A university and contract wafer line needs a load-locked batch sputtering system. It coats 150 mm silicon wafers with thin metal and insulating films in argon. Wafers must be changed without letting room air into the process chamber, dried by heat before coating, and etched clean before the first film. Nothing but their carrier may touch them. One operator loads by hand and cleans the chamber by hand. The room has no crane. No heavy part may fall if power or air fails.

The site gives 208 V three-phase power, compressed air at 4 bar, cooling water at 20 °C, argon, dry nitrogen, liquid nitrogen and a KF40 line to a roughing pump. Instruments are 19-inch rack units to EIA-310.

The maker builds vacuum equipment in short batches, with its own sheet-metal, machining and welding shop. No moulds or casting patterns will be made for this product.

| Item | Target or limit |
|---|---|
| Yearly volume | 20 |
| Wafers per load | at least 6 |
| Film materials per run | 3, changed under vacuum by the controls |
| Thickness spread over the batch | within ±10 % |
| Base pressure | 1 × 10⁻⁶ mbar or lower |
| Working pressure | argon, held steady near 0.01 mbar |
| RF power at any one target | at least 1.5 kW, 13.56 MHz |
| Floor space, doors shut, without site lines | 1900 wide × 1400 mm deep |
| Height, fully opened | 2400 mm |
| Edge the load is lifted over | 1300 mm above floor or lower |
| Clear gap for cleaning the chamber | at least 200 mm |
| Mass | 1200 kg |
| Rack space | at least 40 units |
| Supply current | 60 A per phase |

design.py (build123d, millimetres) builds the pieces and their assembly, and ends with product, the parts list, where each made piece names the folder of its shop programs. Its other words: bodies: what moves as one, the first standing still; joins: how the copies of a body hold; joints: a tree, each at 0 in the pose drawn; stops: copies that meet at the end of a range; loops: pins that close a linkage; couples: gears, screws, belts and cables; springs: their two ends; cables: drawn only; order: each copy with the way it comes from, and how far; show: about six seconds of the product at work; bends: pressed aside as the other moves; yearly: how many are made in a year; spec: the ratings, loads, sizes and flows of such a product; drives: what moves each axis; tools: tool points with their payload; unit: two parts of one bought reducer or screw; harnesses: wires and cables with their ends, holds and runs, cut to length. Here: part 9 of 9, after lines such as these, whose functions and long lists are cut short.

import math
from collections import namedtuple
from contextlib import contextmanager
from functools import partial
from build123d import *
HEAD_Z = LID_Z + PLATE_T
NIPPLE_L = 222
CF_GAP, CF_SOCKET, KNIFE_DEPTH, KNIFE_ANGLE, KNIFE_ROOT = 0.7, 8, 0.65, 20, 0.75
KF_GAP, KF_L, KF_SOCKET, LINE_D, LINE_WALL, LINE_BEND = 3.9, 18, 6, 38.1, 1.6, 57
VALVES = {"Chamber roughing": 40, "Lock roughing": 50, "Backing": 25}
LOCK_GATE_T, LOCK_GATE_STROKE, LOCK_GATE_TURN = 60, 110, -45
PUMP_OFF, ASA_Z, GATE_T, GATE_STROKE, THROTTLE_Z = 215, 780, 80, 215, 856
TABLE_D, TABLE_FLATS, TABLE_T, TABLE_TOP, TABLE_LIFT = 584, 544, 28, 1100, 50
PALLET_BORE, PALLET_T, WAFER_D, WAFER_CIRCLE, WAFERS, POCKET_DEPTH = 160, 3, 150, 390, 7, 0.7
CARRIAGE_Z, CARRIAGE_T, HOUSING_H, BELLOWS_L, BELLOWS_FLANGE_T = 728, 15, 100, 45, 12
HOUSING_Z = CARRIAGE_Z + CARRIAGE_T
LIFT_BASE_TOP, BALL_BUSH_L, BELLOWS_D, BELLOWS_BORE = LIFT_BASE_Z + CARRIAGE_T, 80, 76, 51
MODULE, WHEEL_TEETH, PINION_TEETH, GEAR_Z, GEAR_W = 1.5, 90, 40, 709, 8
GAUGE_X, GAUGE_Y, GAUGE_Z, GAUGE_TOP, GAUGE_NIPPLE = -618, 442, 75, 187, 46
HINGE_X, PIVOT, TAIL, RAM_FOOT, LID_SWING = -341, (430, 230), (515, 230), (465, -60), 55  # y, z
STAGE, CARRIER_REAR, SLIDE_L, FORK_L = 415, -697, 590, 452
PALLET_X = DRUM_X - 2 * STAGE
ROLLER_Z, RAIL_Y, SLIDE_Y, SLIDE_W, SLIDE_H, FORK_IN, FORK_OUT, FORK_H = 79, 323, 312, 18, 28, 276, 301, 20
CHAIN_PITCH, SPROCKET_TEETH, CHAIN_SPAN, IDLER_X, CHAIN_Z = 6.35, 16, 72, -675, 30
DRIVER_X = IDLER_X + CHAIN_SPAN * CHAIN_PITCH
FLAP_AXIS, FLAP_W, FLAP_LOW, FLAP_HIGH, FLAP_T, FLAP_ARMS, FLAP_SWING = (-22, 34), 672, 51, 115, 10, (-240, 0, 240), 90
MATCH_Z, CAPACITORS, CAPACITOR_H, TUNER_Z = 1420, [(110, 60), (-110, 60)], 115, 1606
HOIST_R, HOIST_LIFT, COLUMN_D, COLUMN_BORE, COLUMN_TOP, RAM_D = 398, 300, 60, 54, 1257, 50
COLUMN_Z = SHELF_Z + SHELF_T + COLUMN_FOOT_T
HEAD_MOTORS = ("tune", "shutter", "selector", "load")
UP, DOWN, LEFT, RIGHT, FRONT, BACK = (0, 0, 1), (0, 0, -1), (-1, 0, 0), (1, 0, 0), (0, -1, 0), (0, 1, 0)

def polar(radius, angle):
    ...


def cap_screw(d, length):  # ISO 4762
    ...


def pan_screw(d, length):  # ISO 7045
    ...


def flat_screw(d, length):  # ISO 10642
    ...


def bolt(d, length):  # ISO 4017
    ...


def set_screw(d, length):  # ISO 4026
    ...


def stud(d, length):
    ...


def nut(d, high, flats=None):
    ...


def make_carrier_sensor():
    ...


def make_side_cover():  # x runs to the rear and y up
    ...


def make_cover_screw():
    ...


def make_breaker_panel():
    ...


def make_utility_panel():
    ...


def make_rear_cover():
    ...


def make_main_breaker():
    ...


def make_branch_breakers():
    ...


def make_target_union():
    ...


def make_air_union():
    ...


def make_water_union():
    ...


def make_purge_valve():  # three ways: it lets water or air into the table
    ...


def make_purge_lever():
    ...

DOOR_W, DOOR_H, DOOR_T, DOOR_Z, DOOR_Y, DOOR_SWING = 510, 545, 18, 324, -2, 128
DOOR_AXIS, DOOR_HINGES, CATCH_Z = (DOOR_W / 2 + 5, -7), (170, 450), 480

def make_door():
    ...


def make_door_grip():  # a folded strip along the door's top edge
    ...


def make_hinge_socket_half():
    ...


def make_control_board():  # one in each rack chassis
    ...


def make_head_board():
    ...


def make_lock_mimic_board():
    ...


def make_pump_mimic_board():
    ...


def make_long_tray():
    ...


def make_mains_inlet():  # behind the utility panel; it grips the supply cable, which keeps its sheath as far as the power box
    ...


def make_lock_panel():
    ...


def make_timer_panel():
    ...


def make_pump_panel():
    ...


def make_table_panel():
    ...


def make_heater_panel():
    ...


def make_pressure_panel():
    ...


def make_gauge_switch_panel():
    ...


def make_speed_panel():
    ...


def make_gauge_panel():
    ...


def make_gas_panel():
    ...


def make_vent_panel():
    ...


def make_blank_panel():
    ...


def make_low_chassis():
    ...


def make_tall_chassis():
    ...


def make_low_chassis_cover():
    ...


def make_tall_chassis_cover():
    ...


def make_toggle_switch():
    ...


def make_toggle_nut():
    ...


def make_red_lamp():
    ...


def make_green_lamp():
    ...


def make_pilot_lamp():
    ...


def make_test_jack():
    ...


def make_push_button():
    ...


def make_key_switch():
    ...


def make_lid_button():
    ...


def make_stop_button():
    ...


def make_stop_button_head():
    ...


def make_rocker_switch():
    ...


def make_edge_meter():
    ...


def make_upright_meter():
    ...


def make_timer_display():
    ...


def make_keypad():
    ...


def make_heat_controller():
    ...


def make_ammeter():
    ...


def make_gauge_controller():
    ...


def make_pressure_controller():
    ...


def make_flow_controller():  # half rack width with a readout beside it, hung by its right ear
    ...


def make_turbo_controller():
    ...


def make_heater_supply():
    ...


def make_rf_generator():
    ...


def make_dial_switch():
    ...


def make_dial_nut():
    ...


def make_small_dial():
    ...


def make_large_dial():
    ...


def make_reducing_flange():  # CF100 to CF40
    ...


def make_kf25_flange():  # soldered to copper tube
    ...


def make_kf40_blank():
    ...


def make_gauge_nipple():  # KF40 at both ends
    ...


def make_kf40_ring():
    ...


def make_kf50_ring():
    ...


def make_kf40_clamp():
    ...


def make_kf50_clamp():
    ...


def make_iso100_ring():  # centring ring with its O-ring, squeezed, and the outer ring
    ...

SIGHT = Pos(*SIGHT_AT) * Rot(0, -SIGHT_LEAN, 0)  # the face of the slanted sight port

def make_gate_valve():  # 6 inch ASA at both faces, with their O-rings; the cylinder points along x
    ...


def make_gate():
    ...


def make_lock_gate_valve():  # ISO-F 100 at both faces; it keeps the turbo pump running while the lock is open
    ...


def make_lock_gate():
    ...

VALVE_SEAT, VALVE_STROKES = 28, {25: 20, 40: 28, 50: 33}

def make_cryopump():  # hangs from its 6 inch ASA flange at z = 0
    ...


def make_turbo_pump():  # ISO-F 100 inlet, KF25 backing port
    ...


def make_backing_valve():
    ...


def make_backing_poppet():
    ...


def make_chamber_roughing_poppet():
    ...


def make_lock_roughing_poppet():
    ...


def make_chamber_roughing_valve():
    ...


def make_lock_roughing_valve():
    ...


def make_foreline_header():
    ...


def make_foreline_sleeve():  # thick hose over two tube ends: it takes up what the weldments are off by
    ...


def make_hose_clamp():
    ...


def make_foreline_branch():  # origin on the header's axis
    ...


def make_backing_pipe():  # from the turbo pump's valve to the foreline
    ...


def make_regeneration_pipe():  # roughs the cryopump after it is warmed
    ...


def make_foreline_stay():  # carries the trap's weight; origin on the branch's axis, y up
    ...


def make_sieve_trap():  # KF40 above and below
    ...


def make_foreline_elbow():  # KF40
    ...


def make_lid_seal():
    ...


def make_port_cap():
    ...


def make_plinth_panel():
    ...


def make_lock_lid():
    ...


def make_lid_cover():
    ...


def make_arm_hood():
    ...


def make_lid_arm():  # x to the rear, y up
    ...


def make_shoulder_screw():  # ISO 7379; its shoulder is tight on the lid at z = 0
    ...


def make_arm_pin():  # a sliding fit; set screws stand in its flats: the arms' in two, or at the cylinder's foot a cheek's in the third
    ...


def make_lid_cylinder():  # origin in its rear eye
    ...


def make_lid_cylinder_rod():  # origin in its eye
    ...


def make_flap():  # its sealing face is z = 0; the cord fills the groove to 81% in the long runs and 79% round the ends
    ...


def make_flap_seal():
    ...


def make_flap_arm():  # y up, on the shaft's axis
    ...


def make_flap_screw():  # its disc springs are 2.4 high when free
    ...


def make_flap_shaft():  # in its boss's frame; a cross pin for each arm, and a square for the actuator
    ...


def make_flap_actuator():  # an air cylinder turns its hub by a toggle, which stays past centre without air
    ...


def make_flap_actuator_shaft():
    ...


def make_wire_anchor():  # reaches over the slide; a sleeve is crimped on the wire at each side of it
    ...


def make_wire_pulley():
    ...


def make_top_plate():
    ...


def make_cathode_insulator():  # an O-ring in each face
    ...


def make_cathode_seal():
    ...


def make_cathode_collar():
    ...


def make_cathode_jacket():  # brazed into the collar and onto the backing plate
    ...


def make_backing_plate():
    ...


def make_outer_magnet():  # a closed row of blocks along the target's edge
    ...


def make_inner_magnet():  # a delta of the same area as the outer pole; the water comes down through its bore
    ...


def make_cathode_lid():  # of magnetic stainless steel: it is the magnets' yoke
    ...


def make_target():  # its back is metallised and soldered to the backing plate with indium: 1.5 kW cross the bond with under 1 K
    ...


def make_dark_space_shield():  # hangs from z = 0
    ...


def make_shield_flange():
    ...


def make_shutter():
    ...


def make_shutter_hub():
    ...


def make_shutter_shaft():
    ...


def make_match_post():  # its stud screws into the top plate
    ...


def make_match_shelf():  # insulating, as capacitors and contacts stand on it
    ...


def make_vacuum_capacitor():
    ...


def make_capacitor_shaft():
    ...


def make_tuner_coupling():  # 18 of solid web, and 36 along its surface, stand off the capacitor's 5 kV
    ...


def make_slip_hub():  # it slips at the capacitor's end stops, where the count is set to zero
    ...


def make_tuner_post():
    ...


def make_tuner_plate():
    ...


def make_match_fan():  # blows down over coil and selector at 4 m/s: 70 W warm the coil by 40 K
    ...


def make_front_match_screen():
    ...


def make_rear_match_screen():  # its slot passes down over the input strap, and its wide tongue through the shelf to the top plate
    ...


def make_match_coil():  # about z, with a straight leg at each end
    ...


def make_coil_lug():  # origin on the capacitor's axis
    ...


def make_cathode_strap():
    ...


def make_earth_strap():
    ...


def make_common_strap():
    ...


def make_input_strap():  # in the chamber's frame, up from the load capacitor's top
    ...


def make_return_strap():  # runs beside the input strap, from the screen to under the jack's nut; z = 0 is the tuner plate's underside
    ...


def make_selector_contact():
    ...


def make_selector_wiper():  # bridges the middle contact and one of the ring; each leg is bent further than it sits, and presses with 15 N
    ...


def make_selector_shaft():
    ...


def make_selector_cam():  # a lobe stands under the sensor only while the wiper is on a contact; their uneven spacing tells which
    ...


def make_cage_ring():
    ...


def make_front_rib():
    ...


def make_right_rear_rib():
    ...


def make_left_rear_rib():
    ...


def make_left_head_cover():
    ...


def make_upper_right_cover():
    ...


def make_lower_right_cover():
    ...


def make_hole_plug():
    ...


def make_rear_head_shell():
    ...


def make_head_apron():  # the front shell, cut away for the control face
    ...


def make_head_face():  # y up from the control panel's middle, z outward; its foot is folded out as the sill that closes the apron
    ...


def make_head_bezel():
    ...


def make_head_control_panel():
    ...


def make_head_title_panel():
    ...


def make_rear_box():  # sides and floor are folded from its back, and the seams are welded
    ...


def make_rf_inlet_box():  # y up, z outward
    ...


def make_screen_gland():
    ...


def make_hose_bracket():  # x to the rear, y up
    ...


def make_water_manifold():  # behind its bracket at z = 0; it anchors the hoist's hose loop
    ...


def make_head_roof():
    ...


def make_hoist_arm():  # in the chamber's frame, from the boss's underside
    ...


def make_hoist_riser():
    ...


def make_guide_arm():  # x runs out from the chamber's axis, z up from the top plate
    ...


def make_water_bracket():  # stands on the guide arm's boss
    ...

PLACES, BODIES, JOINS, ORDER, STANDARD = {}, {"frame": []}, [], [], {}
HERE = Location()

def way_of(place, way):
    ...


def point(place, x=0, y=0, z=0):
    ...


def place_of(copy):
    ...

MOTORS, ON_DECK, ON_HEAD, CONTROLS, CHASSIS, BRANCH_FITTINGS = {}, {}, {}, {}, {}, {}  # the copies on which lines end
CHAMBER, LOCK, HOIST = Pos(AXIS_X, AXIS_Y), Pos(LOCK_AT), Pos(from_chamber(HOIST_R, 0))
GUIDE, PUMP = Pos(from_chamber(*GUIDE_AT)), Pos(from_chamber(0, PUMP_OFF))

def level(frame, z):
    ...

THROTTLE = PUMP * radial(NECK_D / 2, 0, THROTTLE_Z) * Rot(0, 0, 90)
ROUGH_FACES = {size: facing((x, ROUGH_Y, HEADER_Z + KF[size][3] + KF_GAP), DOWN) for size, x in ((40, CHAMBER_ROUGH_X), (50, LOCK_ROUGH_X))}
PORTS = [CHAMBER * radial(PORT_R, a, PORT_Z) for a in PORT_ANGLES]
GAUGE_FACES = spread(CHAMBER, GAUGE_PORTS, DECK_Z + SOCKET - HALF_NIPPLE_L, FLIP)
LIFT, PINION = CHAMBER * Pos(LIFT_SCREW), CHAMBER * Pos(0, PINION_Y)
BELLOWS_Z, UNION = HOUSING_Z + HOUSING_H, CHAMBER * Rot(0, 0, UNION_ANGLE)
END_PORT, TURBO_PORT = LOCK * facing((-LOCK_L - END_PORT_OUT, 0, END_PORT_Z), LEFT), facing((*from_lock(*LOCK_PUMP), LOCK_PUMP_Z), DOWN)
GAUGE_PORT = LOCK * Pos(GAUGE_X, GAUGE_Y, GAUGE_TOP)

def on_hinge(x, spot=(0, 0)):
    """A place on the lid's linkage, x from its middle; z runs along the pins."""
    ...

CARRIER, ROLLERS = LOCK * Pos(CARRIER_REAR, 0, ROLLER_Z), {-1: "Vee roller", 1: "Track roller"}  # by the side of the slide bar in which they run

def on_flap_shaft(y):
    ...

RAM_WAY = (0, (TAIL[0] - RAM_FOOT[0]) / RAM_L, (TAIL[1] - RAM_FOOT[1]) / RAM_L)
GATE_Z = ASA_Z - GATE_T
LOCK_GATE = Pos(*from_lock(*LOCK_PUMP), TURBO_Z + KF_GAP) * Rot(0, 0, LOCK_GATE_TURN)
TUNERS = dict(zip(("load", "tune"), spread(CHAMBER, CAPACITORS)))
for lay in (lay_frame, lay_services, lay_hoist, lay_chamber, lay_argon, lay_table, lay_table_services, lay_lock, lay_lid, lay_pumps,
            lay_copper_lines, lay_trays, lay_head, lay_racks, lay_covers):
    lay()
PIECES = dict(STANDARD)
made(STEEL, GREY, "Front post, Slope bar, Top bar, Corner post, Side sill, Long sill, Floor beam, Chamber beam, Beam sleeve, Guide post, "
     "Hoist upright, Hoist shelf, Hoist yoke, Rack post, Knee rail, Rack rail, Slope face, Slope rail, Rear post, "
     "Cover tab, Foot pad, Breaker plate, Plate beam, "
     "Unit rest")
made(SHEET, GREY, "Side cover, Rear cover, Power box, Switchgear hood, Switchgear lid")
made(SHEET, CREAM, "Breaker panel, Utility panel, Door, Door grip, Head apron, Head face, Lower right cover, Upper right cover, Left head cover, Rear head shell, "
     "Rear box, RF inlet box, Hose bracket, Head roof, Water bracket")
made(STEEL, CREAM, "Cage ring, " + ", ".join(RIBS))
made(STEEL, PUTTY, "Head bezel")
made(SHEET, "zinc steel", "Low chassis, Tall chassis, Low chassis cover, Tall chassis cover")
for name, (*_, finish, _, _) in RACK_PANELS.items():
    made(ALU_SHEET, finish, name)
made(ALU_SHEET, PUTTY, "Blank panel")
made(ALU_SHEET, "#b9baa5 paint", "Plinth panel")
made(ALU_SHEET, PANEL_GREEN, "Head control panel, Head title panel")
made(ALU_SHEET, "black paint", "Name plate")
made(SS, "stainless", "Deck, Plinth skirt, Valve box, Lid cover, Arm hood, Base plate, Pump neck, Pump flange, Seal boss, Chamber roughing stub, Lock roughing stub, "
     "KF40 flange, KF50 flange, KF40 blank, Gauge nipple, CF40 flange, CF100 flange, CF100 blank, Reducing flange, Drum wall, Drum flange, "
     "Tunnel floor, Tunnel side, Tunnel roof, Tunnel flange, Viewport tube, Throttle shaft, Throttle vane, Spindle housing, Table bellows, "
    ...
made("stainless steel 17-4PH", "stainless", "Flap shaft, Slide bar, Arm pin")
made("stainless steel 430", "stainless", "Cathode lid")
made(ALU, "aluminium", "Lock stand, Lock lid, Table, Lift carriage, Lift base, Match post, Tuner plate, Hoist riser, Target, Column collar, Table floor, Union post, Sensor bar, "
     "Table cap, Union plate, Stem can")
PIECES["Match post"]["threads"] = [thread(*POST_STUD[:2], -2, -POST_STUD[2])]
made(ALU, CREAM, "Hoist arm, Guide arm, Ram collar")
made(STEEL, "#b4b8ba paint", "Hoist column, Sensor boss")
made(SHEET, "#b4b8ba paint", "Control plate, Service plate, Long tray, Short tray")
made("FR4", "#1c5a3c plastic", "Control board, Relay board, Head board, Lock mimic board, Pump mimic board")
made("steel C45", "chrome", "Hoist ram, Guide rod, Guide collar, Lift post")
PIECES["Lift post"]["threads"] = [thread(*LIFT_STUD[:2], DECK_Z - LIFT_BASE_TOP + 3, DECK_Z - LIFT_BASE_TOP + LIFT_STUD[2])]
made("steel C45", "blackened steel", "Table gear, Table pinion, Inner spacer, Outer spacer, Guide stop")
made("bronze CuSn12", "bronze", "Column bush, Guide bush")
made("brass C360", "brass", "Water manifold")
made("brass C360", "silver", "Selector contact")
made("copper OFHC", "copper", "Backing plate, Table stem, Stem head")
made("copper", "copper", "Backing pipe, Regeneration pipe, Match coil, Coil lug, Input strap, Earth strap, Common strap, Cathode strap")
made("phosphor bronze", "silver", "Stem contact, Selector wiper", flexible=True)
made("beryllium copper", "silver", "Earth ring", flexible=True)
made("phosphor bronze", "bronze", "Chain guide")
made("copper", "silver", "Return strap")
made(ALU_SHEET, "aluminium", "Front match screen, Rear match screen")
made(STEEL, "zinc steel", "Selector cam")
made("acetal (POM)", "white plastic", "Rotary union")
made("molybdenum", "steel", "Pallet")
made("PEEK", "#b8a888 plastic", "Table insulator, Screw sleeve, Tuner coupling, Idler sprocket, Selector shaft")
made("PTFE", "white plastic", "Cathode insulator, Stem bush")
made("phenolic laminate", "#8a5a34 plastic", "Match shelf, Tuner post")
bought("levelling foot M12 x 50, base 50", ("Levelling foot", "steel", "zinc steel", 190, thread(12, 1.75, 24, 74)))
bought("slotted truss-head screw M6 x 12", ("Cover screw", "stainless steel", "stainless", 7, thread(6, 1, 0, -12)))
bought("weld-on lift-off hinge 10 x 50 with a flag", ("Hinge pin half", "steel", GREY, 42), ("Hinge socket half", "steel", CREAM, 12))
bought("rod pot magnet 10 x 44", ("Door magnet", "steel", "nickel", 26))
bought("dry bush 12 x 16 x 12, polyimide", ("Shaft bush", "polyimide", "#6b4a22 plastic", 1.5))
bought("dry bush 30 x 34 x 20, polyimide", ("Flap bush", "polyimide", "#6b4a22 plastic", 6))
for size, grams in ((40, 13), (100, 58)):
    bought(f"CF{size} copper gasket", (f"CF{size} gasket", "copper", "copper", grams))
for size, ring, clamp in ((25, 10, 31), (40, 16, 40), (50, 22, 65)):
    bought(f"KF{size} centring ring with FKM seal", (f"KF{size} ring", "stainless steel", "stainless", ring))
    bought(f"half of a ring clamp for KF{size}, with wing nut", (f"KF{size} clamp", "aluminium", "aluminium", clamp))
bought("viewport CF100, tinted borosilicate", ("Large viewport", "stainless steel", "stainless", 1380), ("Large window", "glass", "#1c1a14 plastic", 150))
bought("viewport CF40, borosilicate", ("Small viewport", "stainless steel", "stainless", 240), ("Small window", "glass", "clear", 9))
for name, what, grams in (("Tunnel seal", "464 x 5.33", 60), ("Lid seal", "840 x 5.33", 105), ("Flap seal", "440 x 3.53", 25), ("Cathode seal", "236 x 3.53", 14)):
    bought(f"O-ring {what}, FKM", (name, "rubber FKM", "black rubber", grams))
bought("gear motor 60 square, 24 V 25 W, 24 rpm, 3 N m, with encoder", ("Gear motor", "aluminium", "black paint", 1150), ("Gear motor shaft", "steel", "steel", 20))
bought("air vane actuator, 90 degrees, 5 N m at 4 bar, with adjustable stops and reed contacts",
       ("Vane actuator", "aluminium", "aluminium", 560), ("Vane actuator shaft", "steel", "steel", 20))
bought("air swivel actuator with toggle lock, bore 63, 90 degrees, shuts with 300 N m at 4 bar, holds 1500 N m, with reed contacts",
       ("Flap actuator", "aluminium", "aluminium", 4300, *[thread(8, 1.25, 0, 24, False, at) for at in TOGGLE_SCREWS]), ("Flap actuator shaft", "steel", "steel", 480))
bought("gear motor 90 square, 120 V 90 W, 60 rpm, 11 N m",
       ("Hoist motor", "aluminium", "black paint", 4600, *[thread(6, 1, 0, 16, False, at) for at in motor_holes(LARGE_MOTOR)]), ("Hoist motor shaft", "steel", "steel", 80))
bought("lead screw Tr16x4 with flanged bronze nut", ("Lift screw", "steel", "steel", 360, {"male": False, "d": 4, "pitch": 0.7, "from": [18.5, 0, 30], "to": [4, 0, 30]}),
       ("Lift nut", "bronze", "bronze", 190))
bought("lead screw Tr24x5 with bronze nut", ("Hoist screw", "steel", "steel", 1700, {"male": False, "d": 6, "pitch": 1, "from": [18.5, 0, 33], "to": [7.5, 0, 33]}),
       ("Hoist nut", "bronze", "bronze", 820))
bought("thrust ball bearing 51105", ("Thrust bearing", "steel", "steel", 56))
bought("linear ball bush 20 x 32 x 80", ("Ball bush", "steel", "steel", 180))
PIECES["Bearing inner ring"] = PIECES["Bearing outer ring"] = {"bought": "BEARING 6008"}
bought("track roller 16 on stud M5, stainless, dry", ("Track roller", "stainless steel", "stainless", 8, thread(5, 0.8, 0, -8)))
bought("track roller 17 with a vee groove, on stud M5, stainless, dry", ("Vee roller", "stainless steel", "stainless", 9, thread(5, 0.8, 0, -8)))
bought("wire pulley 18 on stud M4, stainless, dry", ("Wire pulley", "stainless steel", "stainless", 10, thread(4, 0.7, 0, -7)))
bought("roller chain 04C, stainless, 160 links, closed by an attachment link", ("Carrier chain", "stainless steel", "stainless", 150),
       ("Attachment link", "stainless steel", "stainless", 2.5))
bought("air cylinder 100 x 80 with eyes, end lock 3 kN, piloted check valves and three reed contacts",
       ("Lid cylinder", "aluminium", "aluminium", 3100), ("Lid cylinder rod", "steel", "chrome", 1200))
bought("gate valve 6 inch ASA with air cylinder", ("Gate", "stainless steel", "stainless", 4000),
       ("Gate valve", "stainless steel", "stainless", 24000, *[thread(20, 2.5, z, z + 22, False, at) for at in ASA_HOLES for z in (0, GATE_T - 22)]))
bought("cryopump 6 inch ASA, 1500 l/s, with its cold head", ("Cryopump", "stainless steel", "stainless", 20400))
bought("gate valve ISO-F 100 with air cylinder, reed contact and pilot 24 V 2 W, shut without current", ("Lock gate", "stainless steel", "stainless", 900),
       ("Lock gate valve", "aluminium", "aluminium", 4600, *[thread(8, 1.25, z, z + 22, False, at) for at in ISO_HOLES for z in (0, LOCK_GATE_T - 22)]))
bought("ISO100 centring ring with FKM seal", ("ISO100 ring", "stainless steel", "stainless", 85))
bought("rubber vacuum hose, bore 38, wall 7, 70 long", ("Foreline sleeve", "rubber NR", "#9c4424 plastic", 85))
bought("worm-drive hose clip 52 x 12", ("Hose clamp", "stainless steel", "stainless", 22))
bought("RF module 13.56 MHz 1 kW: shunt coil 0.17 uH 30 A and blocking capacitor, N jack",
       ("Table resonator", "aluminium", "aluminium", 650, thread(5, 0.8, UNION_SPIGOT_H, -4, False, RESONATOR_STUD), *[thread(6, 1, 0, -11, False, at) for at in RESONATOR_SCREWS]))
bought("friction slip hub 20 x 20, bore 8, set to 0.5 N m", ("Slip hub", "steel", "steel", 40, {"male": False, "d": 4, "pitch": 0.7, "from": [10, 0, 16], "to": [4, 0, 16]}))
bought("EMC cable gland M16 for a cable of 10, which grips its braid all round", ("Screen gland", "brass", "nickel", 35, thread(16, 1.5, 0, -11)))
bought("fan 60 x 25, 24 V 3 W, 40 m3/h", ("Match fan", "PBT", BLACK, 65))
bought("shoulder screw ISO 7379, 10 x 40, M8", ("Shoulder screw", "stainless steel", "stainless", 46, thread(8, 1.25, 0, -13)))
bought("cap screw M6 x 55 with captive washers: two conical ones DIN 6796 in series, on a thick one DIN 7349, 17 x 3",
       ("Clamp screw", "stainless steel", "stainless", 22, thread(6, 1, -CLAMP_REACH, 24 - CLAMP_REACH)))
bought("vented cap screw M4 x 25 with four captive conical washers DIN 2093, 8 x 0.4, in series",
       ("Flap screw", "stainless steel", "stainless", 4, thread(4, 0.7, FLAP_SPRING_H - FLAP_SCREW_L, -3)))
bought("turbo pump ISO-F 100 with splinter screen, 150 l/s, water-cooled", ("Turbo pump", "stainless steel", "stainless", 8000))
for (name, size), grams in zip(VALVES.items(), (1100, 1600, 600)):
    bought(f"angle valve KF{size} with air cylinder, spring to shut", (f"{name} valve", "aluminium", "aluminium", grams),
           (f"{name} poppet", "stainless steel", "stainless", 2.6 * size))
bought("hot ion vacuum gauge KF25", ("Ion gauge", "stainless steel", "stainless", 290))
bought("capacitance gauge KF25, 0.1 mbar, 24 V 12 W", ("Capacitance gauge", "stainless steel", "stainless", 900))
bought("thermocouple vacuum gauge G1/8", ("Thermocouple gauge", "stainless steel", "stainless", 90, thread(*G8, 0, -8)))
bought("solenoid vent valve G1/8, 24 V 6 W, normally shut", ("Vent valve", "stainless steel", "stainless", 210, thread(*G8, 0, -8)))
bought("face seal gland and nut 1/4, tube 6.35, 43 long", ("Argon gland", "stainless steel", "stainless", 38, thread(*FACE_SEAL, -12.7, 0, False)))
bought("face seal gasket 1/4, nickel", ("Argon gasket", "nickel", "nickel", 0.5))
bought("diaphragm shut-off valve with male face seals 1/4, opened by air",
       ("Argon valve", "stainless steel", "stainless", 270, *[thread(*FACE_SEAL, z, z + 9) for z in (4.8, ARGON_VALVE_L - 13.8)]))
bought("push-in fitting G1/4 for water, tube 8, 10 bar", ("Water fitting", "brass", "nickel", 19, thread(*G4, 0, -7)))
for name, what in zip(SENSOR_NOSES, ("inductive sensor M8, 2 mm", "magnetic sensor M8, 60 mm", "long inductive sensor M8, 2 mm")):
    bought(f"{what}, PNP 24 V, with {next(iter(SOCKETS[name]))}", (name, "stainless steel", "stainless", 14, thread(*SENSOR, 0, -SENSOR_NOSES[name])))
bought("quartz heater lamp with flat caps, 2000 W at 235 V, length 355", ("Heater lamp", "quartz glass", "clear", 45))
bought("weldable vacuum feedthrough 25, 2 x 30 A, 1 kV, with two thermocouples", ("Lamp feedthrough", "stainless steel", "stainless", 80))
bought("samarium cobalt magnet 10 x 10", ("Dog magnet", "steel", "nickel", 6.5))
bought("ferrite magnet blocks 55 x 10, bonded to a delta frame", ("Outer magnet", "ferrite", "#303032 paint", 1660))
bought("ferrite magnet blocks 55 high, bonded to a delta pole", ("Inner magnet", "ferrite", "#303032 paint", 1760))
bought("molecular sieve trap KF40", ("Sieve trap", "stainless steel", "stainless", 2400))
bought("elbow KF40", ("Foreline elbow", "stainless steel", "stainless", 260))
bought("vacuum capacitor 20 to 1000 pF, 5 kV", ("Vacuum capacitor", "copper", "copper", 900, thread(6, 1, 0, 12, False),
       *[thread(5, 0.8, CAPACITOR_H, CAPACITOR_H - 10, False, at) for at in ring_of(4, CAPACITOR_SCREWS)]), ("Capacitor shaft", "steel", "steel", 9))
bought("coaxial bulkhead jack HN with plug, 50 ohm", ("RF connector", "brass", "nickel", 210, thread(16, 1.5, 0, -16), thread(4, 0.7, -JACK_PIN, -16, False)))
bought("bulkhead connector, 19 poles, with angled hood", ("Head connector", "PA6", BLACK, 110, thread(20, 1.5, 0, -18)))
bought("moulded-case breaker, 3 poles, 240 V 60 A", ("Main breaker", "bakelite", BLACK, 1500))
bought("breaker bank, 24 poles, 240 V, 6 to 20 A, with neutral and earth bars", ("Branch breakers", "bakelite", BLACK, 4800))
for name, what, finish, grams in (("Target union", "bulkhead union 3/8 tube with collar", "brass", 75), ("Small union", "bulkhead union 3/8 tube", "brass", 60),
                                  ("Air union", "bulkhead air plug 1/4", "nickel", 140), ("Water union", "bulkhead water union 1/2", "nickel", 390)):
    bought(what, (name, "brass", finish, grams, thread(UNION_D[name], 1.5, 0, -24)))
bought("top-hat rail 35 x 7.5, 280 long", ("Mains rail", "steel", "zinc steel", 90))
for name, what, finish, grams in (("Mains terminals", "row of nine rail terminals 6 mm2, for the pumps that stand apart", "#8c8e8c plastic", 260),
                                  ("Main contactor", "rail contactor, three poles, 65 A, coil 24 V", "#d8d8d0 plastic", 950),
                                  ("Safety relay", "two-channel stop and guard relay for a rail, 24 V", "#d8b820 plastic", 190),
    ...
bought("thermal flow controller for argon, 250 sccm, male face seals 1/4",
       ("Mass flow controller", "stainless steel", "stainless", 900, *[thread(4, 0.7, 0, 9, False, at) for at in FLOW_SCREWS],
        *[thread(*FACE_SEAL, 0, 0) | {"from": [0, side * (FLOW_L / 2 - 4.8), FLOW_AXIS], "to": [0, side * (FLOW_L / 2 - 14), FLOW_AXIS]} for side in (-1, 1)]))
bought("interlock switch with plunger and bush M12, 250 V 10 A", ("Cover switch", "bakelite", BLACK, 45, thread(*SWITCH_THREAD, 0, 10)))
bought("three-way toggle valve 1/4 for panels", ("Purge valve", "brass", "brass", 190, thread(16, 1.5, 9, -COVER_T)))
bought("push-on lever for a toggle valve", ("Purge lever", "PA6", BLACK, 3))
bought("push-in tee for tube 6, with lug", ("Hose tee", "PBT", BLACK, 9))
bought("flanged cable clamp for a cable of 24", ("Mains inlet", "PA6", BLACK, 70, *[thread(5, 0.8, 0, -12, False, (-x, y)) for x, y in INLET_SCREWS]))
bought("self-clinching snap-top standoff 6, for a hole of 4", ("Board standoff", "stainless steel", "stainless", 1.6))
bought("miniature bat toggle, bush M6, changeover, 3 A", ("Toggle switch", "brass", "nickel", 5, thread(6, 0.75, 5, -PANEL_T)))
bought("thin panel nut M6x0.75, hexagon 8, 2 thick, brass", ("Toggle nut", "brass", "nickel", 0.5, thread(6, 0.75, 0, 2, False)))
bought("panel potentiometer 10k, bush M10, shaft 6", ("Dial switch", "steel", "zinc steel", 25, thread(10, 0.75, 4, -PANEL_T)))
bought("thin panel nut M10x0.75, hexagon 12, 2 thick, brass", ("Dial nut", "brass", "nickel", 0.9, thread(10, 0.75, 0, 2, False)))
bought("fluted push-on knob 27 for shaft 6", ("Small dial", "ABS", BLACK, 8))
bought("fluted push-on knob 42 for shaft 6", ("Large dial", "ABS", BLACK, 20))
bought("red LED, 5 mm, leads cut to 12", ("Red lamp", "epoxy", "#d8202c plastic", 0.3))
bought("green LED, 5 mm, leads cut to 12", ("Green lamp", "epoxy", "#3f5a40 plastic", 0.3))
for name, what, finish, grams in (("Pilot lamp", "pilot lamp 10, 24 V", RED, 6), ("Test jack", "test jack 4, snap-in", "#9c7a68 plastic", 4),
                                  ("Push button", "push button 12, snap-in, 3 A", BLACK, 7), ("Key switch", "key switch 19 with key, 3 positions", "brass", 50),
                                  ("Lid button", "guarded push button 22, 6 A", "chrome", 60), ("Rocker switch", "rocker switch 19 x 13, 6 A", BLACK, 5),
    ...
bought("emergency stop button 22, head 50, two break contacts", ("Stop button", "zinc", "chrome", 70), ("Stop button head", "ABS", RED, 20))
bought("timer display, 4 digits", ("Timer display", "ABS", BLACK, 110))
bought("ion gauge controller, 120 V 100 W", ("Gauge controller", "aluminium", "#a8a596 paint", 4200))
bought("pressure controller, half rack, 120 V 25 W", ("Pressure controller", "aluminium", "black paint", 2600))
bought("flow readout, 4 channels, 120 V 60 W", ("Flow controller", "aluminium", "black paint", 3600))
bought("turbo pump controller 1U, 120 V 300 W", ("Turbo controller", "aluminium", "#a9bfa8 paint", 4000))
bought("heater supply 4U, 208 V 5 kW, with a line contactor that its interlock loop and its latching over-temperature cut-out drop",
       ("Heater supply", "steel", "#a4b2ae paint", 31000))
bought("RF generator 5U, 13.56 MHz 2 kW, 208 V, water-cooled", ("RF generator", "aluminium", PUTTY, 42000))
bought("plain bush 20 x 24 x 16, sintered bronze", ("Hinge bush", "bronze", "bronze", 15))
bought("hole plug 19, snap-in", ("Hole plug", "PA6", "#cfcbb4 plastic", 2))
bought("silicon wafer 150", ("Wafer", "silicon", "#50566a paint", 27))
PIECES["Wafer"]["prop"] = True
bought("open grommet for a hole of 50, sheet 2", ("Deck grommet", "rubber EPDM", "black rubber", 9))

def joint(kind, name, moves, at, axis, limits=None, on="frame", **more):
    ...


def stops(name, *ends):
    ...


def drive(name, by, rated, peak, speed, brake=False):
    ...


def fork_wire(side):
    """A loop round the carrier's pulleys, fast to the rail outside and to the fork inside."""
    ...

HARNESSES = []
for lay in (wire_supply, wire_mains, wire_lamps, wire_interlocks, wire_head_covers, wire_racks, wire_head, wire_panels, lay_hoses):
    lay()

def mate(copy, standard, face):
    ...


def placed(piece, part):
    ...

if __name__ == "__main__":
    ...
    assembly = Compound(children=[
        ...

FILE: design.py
        *placed("Wire pulley", make_wire_pulley()),  # Wire pulley
        *placed("Wire anchor", make_wire_anchor()),  # Wire anchor
        *placed("Flap", make_flap()),  # Flap
        *placed("Flap arm", make_flap_arm()),  # Flap arm
        *placed("Flap screw", make_flap_screw()),  # Flap screw
        *placed("Flap seal", make_flap_seal()),  # Flap seal
        *placed("Flap shaft", make_flap_shaft()),  # Flap shaft
        *placed("Flap actuator", make_flap_actuator()),  # Flap actuator
        *placed("Flap actuator shaft", make_flap_actuator_shaft()),  # Flap actuator shaft
        *placed("Carrier sensor", make_carrier_sensor()),  # Carrier sensor
        *placed("Cap screw M10x130", cap_screw(10, 130)),  # Cap screw M10x130
        *placed("Reducing flange", make_reducing_flange()),  # Reducing flange
        *placed("Port cap", make_port_cap()),  # Port cap
        *placed("KF40 ring", make_kf40_ring()),  # KF40 ring
        *placed("Gauge nipple", make_gauge_nipple()),  # Gauge nipple
        *placed("KF40 clamp", make_kf40_clamp()),  # KF40 clamp
        *placed("KF40 blank", make_kf40_blank()),  # KF40 blank
        *placed("Plinth panel", make_plinth_panel()),  # Plinth panel
        *placed("Pilot lamp", make_pilot_lamp()),  # Pilot lamp
        *placed("Lid button", make_lid_button()),  # Lid button
        *placed("Stop button", make_stop_button()),  # Stop button
        *placed("Stop button head", make_stop_button_head()),  # Stop button head
        *placed("Pan screw M4x8", pan_screw(4, 8)),  # Pan screw M4x8
        *placed("Lid seal", make_lid_seal()),  # Lid seal
        *placed("Lid cylinder", make_lid_cylinder()),  # Lid cylinder
        *placed("Lid cylinder rod", make_lid_cylinder_rod()),  # Lid cylinder rod
        *placed("Arm pin", make_arm_pin()),  # Arm pin
        *placed("Lock lid", make_lock_lid()),  # Lock lid
        *placed("Lid arm", make_lid_arm()),  # Lid arm
        *placed("Shoulder screw", make_shoulder_screw()),  # Shoulder screw
        *placed("Lid cover", make_lid_cover()),  # Lid cover
        *placed("Arm hood", make_arm_hood()),  # Arm hood
        *placed("Gate valve", make_gate_valve()),  # Gate valve
        *placed("Gate", make_gate()),  # Gate
        *placed("ISO100 ring", make_iso100_ring()),  # ISO100 ring
        *placed("Lock gate valve", make_lock_gate_valve()),  # Lock gate valve
        *placed("Lock gate", make_lock_gate()),  # Lock gate
        *placed("Turbo pump", make_turbo_pump()),  # Turbo pump
        *placed("KF50 ring", make_kf50_ring()),  # KF50 ring
        *placed("Foreline header", make_foreline_header()),  # Foreline header
        *placed("Foreline branch", make_foreline_branch()),  # Foreline branch
        *placed("Foreline stay", make_foreline_stay()),  # Foreline stay
        *placed("Foreline sleeve", make_foreline_sleeve()),  # Foreline sleeve
        *placed("Hose clamp", make_hose_clamp()),  # Hose clamp
        *placed("Lock roughing valve", make_lock_roughing_valve()),  # Lock roughing valve
        *placed("Lock roughing poppet", make_lock_roughing_poppet()),  # Lock roughing poppet
        *placed("KF50 clamp", make_kf50_clamp()),  # KF50 clamp
        *placed("Chamber roughing valve", make_chamber_roughing_valve()),  # Chamber roughing valve
        *placed("Chamber roughing poppet", make_chamber_roughing_poppet()),  # Chamber roughing poppet
        *placed("Sieve trap", make_sieve_trap()),  # Sieve trap
        *placed("Foreline elbow", make_foreline_elbow()),  # Foreline elbow
        *placed("Stud M20x90", stud(20, 90)),  # Stud M20x90
        *placed("Cryopump", make_cryopump()),  # Cryopump
        *placed("Nut M20", nut(20, 18)),  # Nut M20
        *placed("Regeneration pipe", make_regeneration_pipe()),  # Regeneration pipe
        *placed("KF25 flange", make_kf25_flange()),  # KF25 flange
        *placed("Backing pipe", make_backing_pipe()),  # Backing pipe
        *placed("Backing valve", make_backing_valve()),  # Backing valve
        *placed("Backing poppet", make_backing_poppet()),  # Backing poppet
        *placed("Long tray", make_long_tray()),  # Long tray
        *placed("Cover screw", make_cover_screw()),  # Cover screw
        *placed("Top plate", make_top_plate()),  # Top plate
        *placed("Cathode seal", make_cathode_seal()),  # Cathode seal
        *placed("Cathode insulator", make_cathode_insulator()),  # Cathode insulator
        *placed("Backing plate", make_backing_plate()),  # Backing plate
        *placed("Cathode jacket", make_cathode_jacket()),  # Cathode jacket
        *placed("Cathode collar", make_cathode_collar()),  # Cathode collar
        *placed("Cathode lid", make_cathode_lid()),  # Cathode lid
        *placed("Outer magnet", make_outer_magnet()),  # Outer magnet
        *placed("Inner magnet", make_inner_magnet()),  # Inner magnet
        *placed("Dark space shield", make_dark_space_shield()),  # Dark space shield
        *placed("Shield flange", make_shield_flange()),  # Shield flange
        *placed("Target", make_target()),  # Target
        *placed("Shutter shaft", make_shutter_shaft()),  # Shutter shaft
        *placed("Shutter hub", make_shutter_hub()),  # Shutter hub
        *placed("Shutter", make_shutter()),  # Shutter
        *placed("Match post", make_match_post()),  # Match post
        *placed("Match shelf", make_match_shelf()),  # Match shelf
        *placed("Tuner post", make_tuner_post()),  # Tuner post
        *placed("Vacuum capacitor", make_vacuum_capacitor()),  # Vacuum capacitor
        *placed("Capacitor shaft", make_capacitor_shaft()),  # Capacitor shaft
        *placed("Selector contact", make_selector_contact()),  # Selector contact
        *placed("Cathode strap", make_cathode_strap()),  # Cathode strap
        *placed("Earth strap", make_earth_strap()),  # Earth strap
        *placed("Common strap", make_common_strap()),  # Common strap
        *placed("Selector shaft", make_selector_shaft()),  # Selector shaft
        *placed("Selector wiper", make_selector_wiper()),  # Selector wiper
        *placed("Match coil", make_match_coil()),  # Match coil
        *placed("Coil lug", make_coil_lug()),  # Coil lug
        *placed("Tuner coupling", make_tuner_coupling()),  # Tuner coupling
        *placed("Slip hub", make_slip_hub()),  # Slip hub
        *placed("Selector cam", make_selector_cam()),  # Selector cam
        *placed("Tuner plate", make_tuner_plate()),  # Tuner plate
        *placed("Match fan", make_match_fan()),  # Match fan
        *placed("Cage ring", make_cage_ring()),  # Cage ring
        *placed("Front rib", make_front_rib()),  # Front rib
        *placed("Right rear rib", make_right_rear_rib()),  # Right rear rib
        *placed("Left rear rib", make_left_rear_rib()),  # Left rear rib
        *placed("Head apron", make_head_apron()),  # Head apron
        *placed("Head face", make_head_face()),  # Head face
        *placed("Head bezel", make_head_bezel()),  # Head bezel
        *placed("Head board", make_head_board()),  # Head board
        *placed("Guide arm", make_guide_arm()),  # Guide arm
        *placed("Lower right cover", make_lower_right_cover()),  # Lower right cover
        *placed("Hole plug", make_hole_plug()),  # Hole plug
        *placed("Hoist riser", make_hoist_riser()),  # Hoist riser
        *placed("Hoist arm", make_hoist_arm()),  # Hoist arm
        *placed("Rear head shell", make_rear_head_shell()),  # Rear head shell
        *placed("Rear box", make_rear_box()),  # Rear box
        *placed("RF inlet box", make_rf_inlet_box()),  # RF inlet box
        *placed("Hose bracket", make_hose_bracket()),  # Hose bracket
        *placed("Water manifold", make_water_manifold()),  # Water manifold
        *placed("Bolt M8x12", bolt(8, 12)),  # Bolt M8x12
        *placed("Input strap", make_input_strap()),  # Input strap
        *placed("Return strap", make_return_strap()),  # Return strap
        *placed("Front match screen", make_front_match_screen()),  # Front match screen
        *placed("Rear match screen", make_rear_match_screen()),  # Rear match screen
        *placed("Screen gland", make_screen_gland()),  # Screen gland
        *placed("Water bracket", make_water_bracket()),  # Water bracket
        *placed("Upper right cover", make_upper_right_cover()),  # Upper right cover
        *placed("Left head cover", make_left_head_cover()),  # Left head cover
        *placed("Head control panel", make_head_control_panel()),  # Head control panel
        *placed("Dial switch", make_dial_switch()),  # Dial switch
        *placed("Dial nut", make_dial_nut()),  # Dial nut
        *placed("Large dial", make_large_dial()),  # Large dial
        *placed("Small dial", make_small_dial()),  # Small dial
        *placed("Push button", make_push_button()),  # Push button
        *placed("Rocker switch", make_rocker_switch()),  # Rocker switch
        *placed("Test jack", make_test_jack()),  # Test jack
        *placed("Edge meter", make_edge_meter()),  # Edge meter
        *placed("Head title panel", make_head_title_panel()),  # Head title panel
        *placed("Flat screw M4x8", flat_screw(4, 8)),  # Flat screw M4x8
        *placed("Head roof", make_head_roof()),  # Head roof
        *placed("Set screw M8x20", set_screw(8, 20)),  # Set screw M8x20
        *placed("Lock panel", make_lock_panel()),  # Lock panel
        *placed("Toggle switch", make_toggle_switch()),  # Toggle switch
        *placed("Toggle nut", make_toggle_nut()),  # Toggle nut
        *placed("Key switch", make_key_switch()),  # Key switch
        *placed("Green lamp", make_green_lamp()),  # Green lamp
        *placed("Red lamp", make_red_lamp()),  # Red lamp
        *placed("Lock mimic board", make_lock_mimic_board()),  # Lock mimic board
        *placed("Tall chassis", make_tall_chassis()),  # Tall chassis
        *placed("Control board", make_control_board()),  # Control board
        *placed("Tall chassis cover", make_tall_chassis_cover()),  # Tall chassis cover
        *placed("Timer panel", make_timer_panel()),  # Timer panel
        *placed("Timer display", make_timer_display()),  # Timer display
        *placed("Keypad", make_keypad()),  # Keypad
        *placed("Low chassis", make_low_chassis()),  # Low chassis
        *placed("Low chassis cover", make_low_chassis_cover()),  # Low chassis cover
        *placed("Pump panel", make_pump_panel()),  # Pump panel
        *placed("Upright meter", make_upright_meter()),  # Upright meter
        *placed("Pump mimic board", make_pump_mimic_board()),  # Pump mimic board
        *placed("Table panel", make_table_panel()),  # Table panel
        *placed("Heater panel", make_heater_panel()),  # Heater panel
        *placed("Heat controller", make_heat_controller()),  # Heat controller
        *placed("Ammeter", make_ammeter()),  # Ammeter
        *placed("Pressure panel", make_pressure_panel()),  # Pressure panel
        *placed("Pressure controller", make_pressure_controller()),  # Pressure controller
        *placed("Gauge switch panel", make_gauge_switch_panel()),  # Gauge switch panel
        *placed("Speed panel", make_speed_panel()),  # Speed panel
        *placed("Gauge panel", make_gauge_panel()),  # Gauge panel
        *placed("Gauge controller", make_gauge_controller()),  # Gauge controller
        *placed("Gas panel", make_gas_panel()),  # Gas panel
        *placed("Vent panel", make_vent_panel()),  # Vent panel
        *placed("Turbo controller", make_turbo_controller()),  # Turbo controller
        *placed("Flow controller", make_flow_controller()),  # Flow controller
        *placed("Heater supply", make_heater_supply()),  # Heater supply
        *placed("RF generator", make_rf_generator()),  # RF generator
        *placed("Blank panel", make_blank_panel()),  # Blank panel
        *placed("Main breaker", make_main_breaker()),  # Main breaker
        *placed("Branch breakers", make_branch_breakers()),  # Branch breakers
        *placed("Utility panel", make_utility_panel()),  # Utility panel
        *placed("Target union", make_target_union()),  # Target union
        *placed("Air union", make_air_union()),  # Air union
        *placed("Purge valve", make_purge_valve()),  # Purge valve
        *placed("Purge lever", make_purge_lever()),  # Purge lever
        *placed("Water union", make_water_union()),  # Water union
        *placed("Thin nut M30", nut(30, 15)),  # Thin nut M30
        *placed("Mains inlet", make_mains_inlet()),  # Mains inlet
        *placed("Breaker panel", make_breaker_panel()),  # Breaker panel
        *placed("Rear cover", make_rear_cover()),  # Rear cover
        *placed("Side cover", make_side_cover()),  # Side cover
        *placed("Door", make_door()),  # Door
        *placed("Door grip", make_door_grip()),  # Door grip
        *placed("Hinge socket half", make_hinge_socket_half()),  # Hinge socket half
    ])

POPPETS = {name.lower(): (name, size) for name, size in VALVES.items()}

product = {
    "name": "Load-locked batch sputtering system",
    "yearly": 20,

    "pieces": PIECES,
    "bodies": BODIES,
    "joins": JOINS,
    "joints": [
        joint("slide", "hoist", "head", point(HOIST, z=COLUMN_TOP), UP, (0, HOIST_LIFT)),
        joint("hinge", "hoist screw", "hoist screw", point(HOIST, z=COLUMN_Z), UP),
        joint("hinge", "shutter", "shutter", point(CHAMBER, z=HEAD_Z), UP, on="head"),
        *[joint("hinge", name, name, point(at, z=TUNER_Z), UP, (-1800, 1800), "head") for name, at in TUNERS.items()],
        joint("hinge", "selector", "selector", point(CHAMBER, z=TUNER_Z), UP, on="head"),
        joint("slide", "lift", "lift", point(CHAMBER, z=CARRIAGE_Z), UP, (-TABLE_LIFT, 0)),
        joint("hinge", "lift screw", "lift screw", point(LIFT, z=LIFT_BASE_TOP), UP),
        joint("hinge", "table", "table", point(CHAMBER, z=HOUSING_Z), UP, on="lift"),
        joint("hinge", "table pinion", "table pinion", point(PINION, z=HOUSING_Z), UP, on="lift"),
        joint("hinge", "lid", "lid", point(on_hinge(0, PIVOT)), LEFT, (0, LID_SWING)),
        joint("hinge", "lid cylinder", "lid cylinder", point(on_hinge(0, RAM_FOOT)), LEFT),
        joint("slide", "lid rod", "lid rod", point(on_hinge(0, TAIL)), way_of(HERE, RAM_WAY), on="lid cylinder"),
        joint("hinge", "flap", "flap", point(on_flap_shaft(0)), FRONT, (0, FLAP_SWING)),
        joint("slide", "carrier", "carrier", point(CARRIER), RIGHT, (0, STAGE), after={"flap": FLAP_SWING}),
        joint("slide", "fork", "fork", point(CARRIER), RIGHT, on="carrier"),
        joint("hinge", "sprocket", "sprocket", point(LOCK, DRIVER_X, 0, CHAIN_Z), UP),
        joint("hinge", "idler", "idler", point(LOCK, IDLER_X, 0, CHAIN_Z), UP),
        joint("hinge", "throttle", "throttle", point(THROTTLE), RIGHT, (0, 90)),
        joint("slide", "gate", "gate", point(PUMP, z=GATE_Z + GATE_T / 2), LEFT, (0, GATE_STROKE)),
        joint("slide", "lock gate", "lock gate", point(LOCK_GATE, z=LOCK_GATE_T / 2), way_of(HERE, (*polar(1, LOCK_GATE_TURN), 0)), (0, LOCK_GATE_STROKE)),
        *[joint("slide", body, body, point(place_of(f"{name} valve-1")), DOWN, (0, VALVE_STROKES[size])) for body, (name, size) in POPPETS.items()],
        joint("hinge", "door", "door", [*DOOR_AXIS, DOOR_HINGES[0]], UP, (0, DOOR_SWING), lifts_off=True),
    ],
    "stops": [
        *stops("hoist", (0, "Top plate-1", "Drum flange-2"), (HOIST_LIFT, "Guide stop-1", "Guide bush-1")),
        *stops("lift", (0, "Ball bush-1", "Lift post-1"), (-TABLE_LIFT, "Ball bush-1", "Lift base-1")),
        *stops("carrier", (0, "Chain dog-1", "Carrier stop-1"), (STAGE, "Chain dog-1", "Carrier stop-2")),
        *stops("lid", (0, "Lock lid-1", "Lock rim-1")),
        *stops("flap", (0, "Flap-1", "Valve seat plate-1")),
        *stops("gate", *[(at, "Gate-1", "Gate valve-1") for at in (0, GATE_STROKE)]),
        *stops("lock gate", *[(at, "Lock gate-1", "Lock gate valve-1") for at in (0, LOCK_GATE_STROKE)]),
        *[stop for body, (name, size) in POPPETS.items() for stop in stops(body, *[(at, f"{name} poppet-1", f"{name} valve-1") for at in (0, VALVE_STROKES[size])])],
        *stops("door", (0, "Door-1", "Door magnet-1")),
    ],
    "loops": [{"between": ["lid rod", "lid"], "at": point(on_hinge(0, TAIL)), "axis": list(RIGHT)}],
    "couples": [
        {"follows": "hoist screw", "drive": "hoist", "ratio": -360 / 5, "between": ["Hoist screw-1", "Hoist nut-1"], "unit": True},
        {"follows": "lift screw", "drive": "lift", "ratio": -360 / 4, "between": ["Lift screw-1", "Lift nut-1"], "unit": True},
        {"follows": "table pinion", "drive": "table", "ratio": -WHEEL_TEETH / PINION_TEETH, "between": ["Table pinion-1", "Table gear-1"]},
        {"follows": "sprocket", "drive": "carrier", "ratio": 360 / (SPROCKET_TEETH * CHAIN_PITCH), "between": ["Drive sprocket-1", "Chain dog-1"], "belt": "Carrier chain-1"},
        {"follows": "idler", "drive": "sprocket", "ratio": 1, "between": ["Idler sprocket-1", "Drive sprocket-1"], "belt": "Carrier chain-1"},
        {"follows": "fork", "drive": "carrier", "ratio": 1, "cable": True},
    ],
    "springs": [{"copy": "Table bellows-1", "from": ["lift", point(CHAMBER, z=BELLOWS_Z)], "to": ["frame", point(CHAMBER, z=BELLOWS_Z + BELLOWS_L)]}],
    "bends": [["Earth ring-1", "Spindle-1"], ["Stem contact-1", "Table stem-1"]],
    "drives": [
        drive("hoist", MOTORS["hoist"], 4500, 6000, 5, True),
        *[drive(name, MOTORS[name], 3, 4.5, 144) for name in HEAD_MOTORS if name not in TUNERS],
        *[drive(name, MOTORS[name], 0.5, 0.5, 144) for name in TUNERS],  # what the slip hubs pass; a capacitor asks 0.2 N m
        drive("lift", MOTORS["lift"], 1400, 2100, 1.6, True),
        drive("table", MOTORS["table"], 6, 9, 60),
        drive("lid", ["Lid cylinder-1", "Lid cylinder rod-1"], 245, 290, 15, True),
        drive("flap", MOTORS["flap"], 40, 300, 60, True),  # in mid-stroke, and as the toggle straightens
        drive("carrier", MOTORS["sprocket"], 165, 245, 40),
        drive("throttle", MOTORS["throttle"], 5, 6, 60),
        drive("gate", ["Gate valve-1", "Gate-1"], 700, 840, 100),
        drive("lock gate", ["Lock gate valve-1", "Lock gate-1"], 450, 540, 100),
        *[drive(body, [f"{name} valve-1", f"{name} poppet-1"], 10 * size, 12 * size, 100) for body, (name, size) in POPPETS.items()],
    ],
    "tools": [{"on": "Table-1", "at": point(CHAMBER, z=TABLE_TOP), "payload_kg": 3},  # the work on the pallet
              {"on": "Fork-1", "at": point(LOCK, PALLET_X, 0, ROLLER_Z + FORK_H / 2), "payload_kg": 10}],  # a loaded pallet
    # Supplies. 208 V three-phase 60 A: inlet, main breaker, contactor, branch breakers; from them RF generator 11 A, heater supply 16 A, compressor 9 A,
    # roughing pump 6 A. 120 V: hoist starter and motor 2 A, turbo controller and pump 2.5 A, gauge, pressure and flow controllers, control supply 2.5 A.
    # 24 V 10 A from the control supply: relay board, and by the bus cables the six control boards and the head board.
    # Stop button: safety relay, which drops the contactor and the motors' 24 V. Relay board: valve island, hoist coils and sensors, reed contacts,
    # and the RF interlock from the flow and cover switches. Speed, table and lock boards: table, lift and sprocket motors with their sensors.
    # Pump and lock boards: vent valves, gauge tubes and the lock's gate. Heater board: thermocouple and the lamps' supply, whose own contactor the second
    # thermocouple and the lid's contact drop. Head board: shutter, selector, tune and load motors, the fan, the head's three cover switches and the selector's sensor.
    "cables": [fork_wire(side) for side in (-1, 1)],
    "harnesses": HARNESSES,
    "order": ORDER,
    "show": [
        {"move": {"lid": LID_SWING, "door": 100}, "seconds": 1.2},
        {"move": {"lid": 0, "door": 0}, "seconds": 1},
        {"move": {"hoist": HOIST_LIFT, "flap": FLAP_SWING}, "seconds": 1.2},
        {"move": {"carrier": STAGE}, "seconds": 1},
        {"move": {"lift": -28}, "seconds": 0.4},
        {"move": {"lift": 0}, "seconds": 0.4},
        {"move": {"carrier": 0}, "seconds": 1},
        {"move": {"flap": 0, "table": 360, "shutter": 180, "selector": -120}, "seconds": 1.6},
        {"move": {"hoist": 0}, "seconds": 1},
        {"move": {"gate": GATE_STROKE, "lock gate": LOCK_GATE_STROKE, "throttle": 90, "tune": 360, "load": -360}, "seconds": 0.5},
    ],
    "spec": {
        "grams": 1038000,
        "volts": 208, "watts": 12000, "mbar": 7e-7, "bake_c": 120, "wafer": WAFER_D, "rpm": 10,
        "vacuum": ["Drum wall-1", "Base plate-1", "Top plate-1", "Lock floor-1", "Lock lid-1"],
        "meets": ["Ar plasma"],
        "hot": {"Heater lamp-1": 600, "Heater lamp-2": 600},
        "mates": [
            mate("CF100 tapped flange-1", "CF100 flange", PORTS[0]),
            mate("CF100 flange-2", "CF100 flange", level(PORTS[1], CF_GAP + NIPPLE_L)),
            mate("CF100 tapped flange-3", "CF100 flange", END_PORT),
            mate("ISO100 flange-1", "ISO-F100 flange", TURBO_PORT),
            mate("CF40 flange-1", "CF40 flange", LOCK * SIGHT),
            mate("KF40 flange-1", "KF40 flange", ROUGH_FACES[40]),
            mate("KF50 flange-1", "KF50 flange", ROUGH_FACES[50]),
            mate("KF25 half nipple-1", "KF25 flange", GAUGE_FACES[0]),
            mate("Gauge nipple-1", "KF40 flange", level(GAUGE_PORT, KF_GAP + GAUGE_NIPPLE)),
            mate("Pallet-1", "wafer pocket 150", CHAMBER * Pos(WAFER_CIRCLE / 2, 0, TABLE_TOP + PALLET_T - POCKET_DEPTH)),
        ],
    },
}
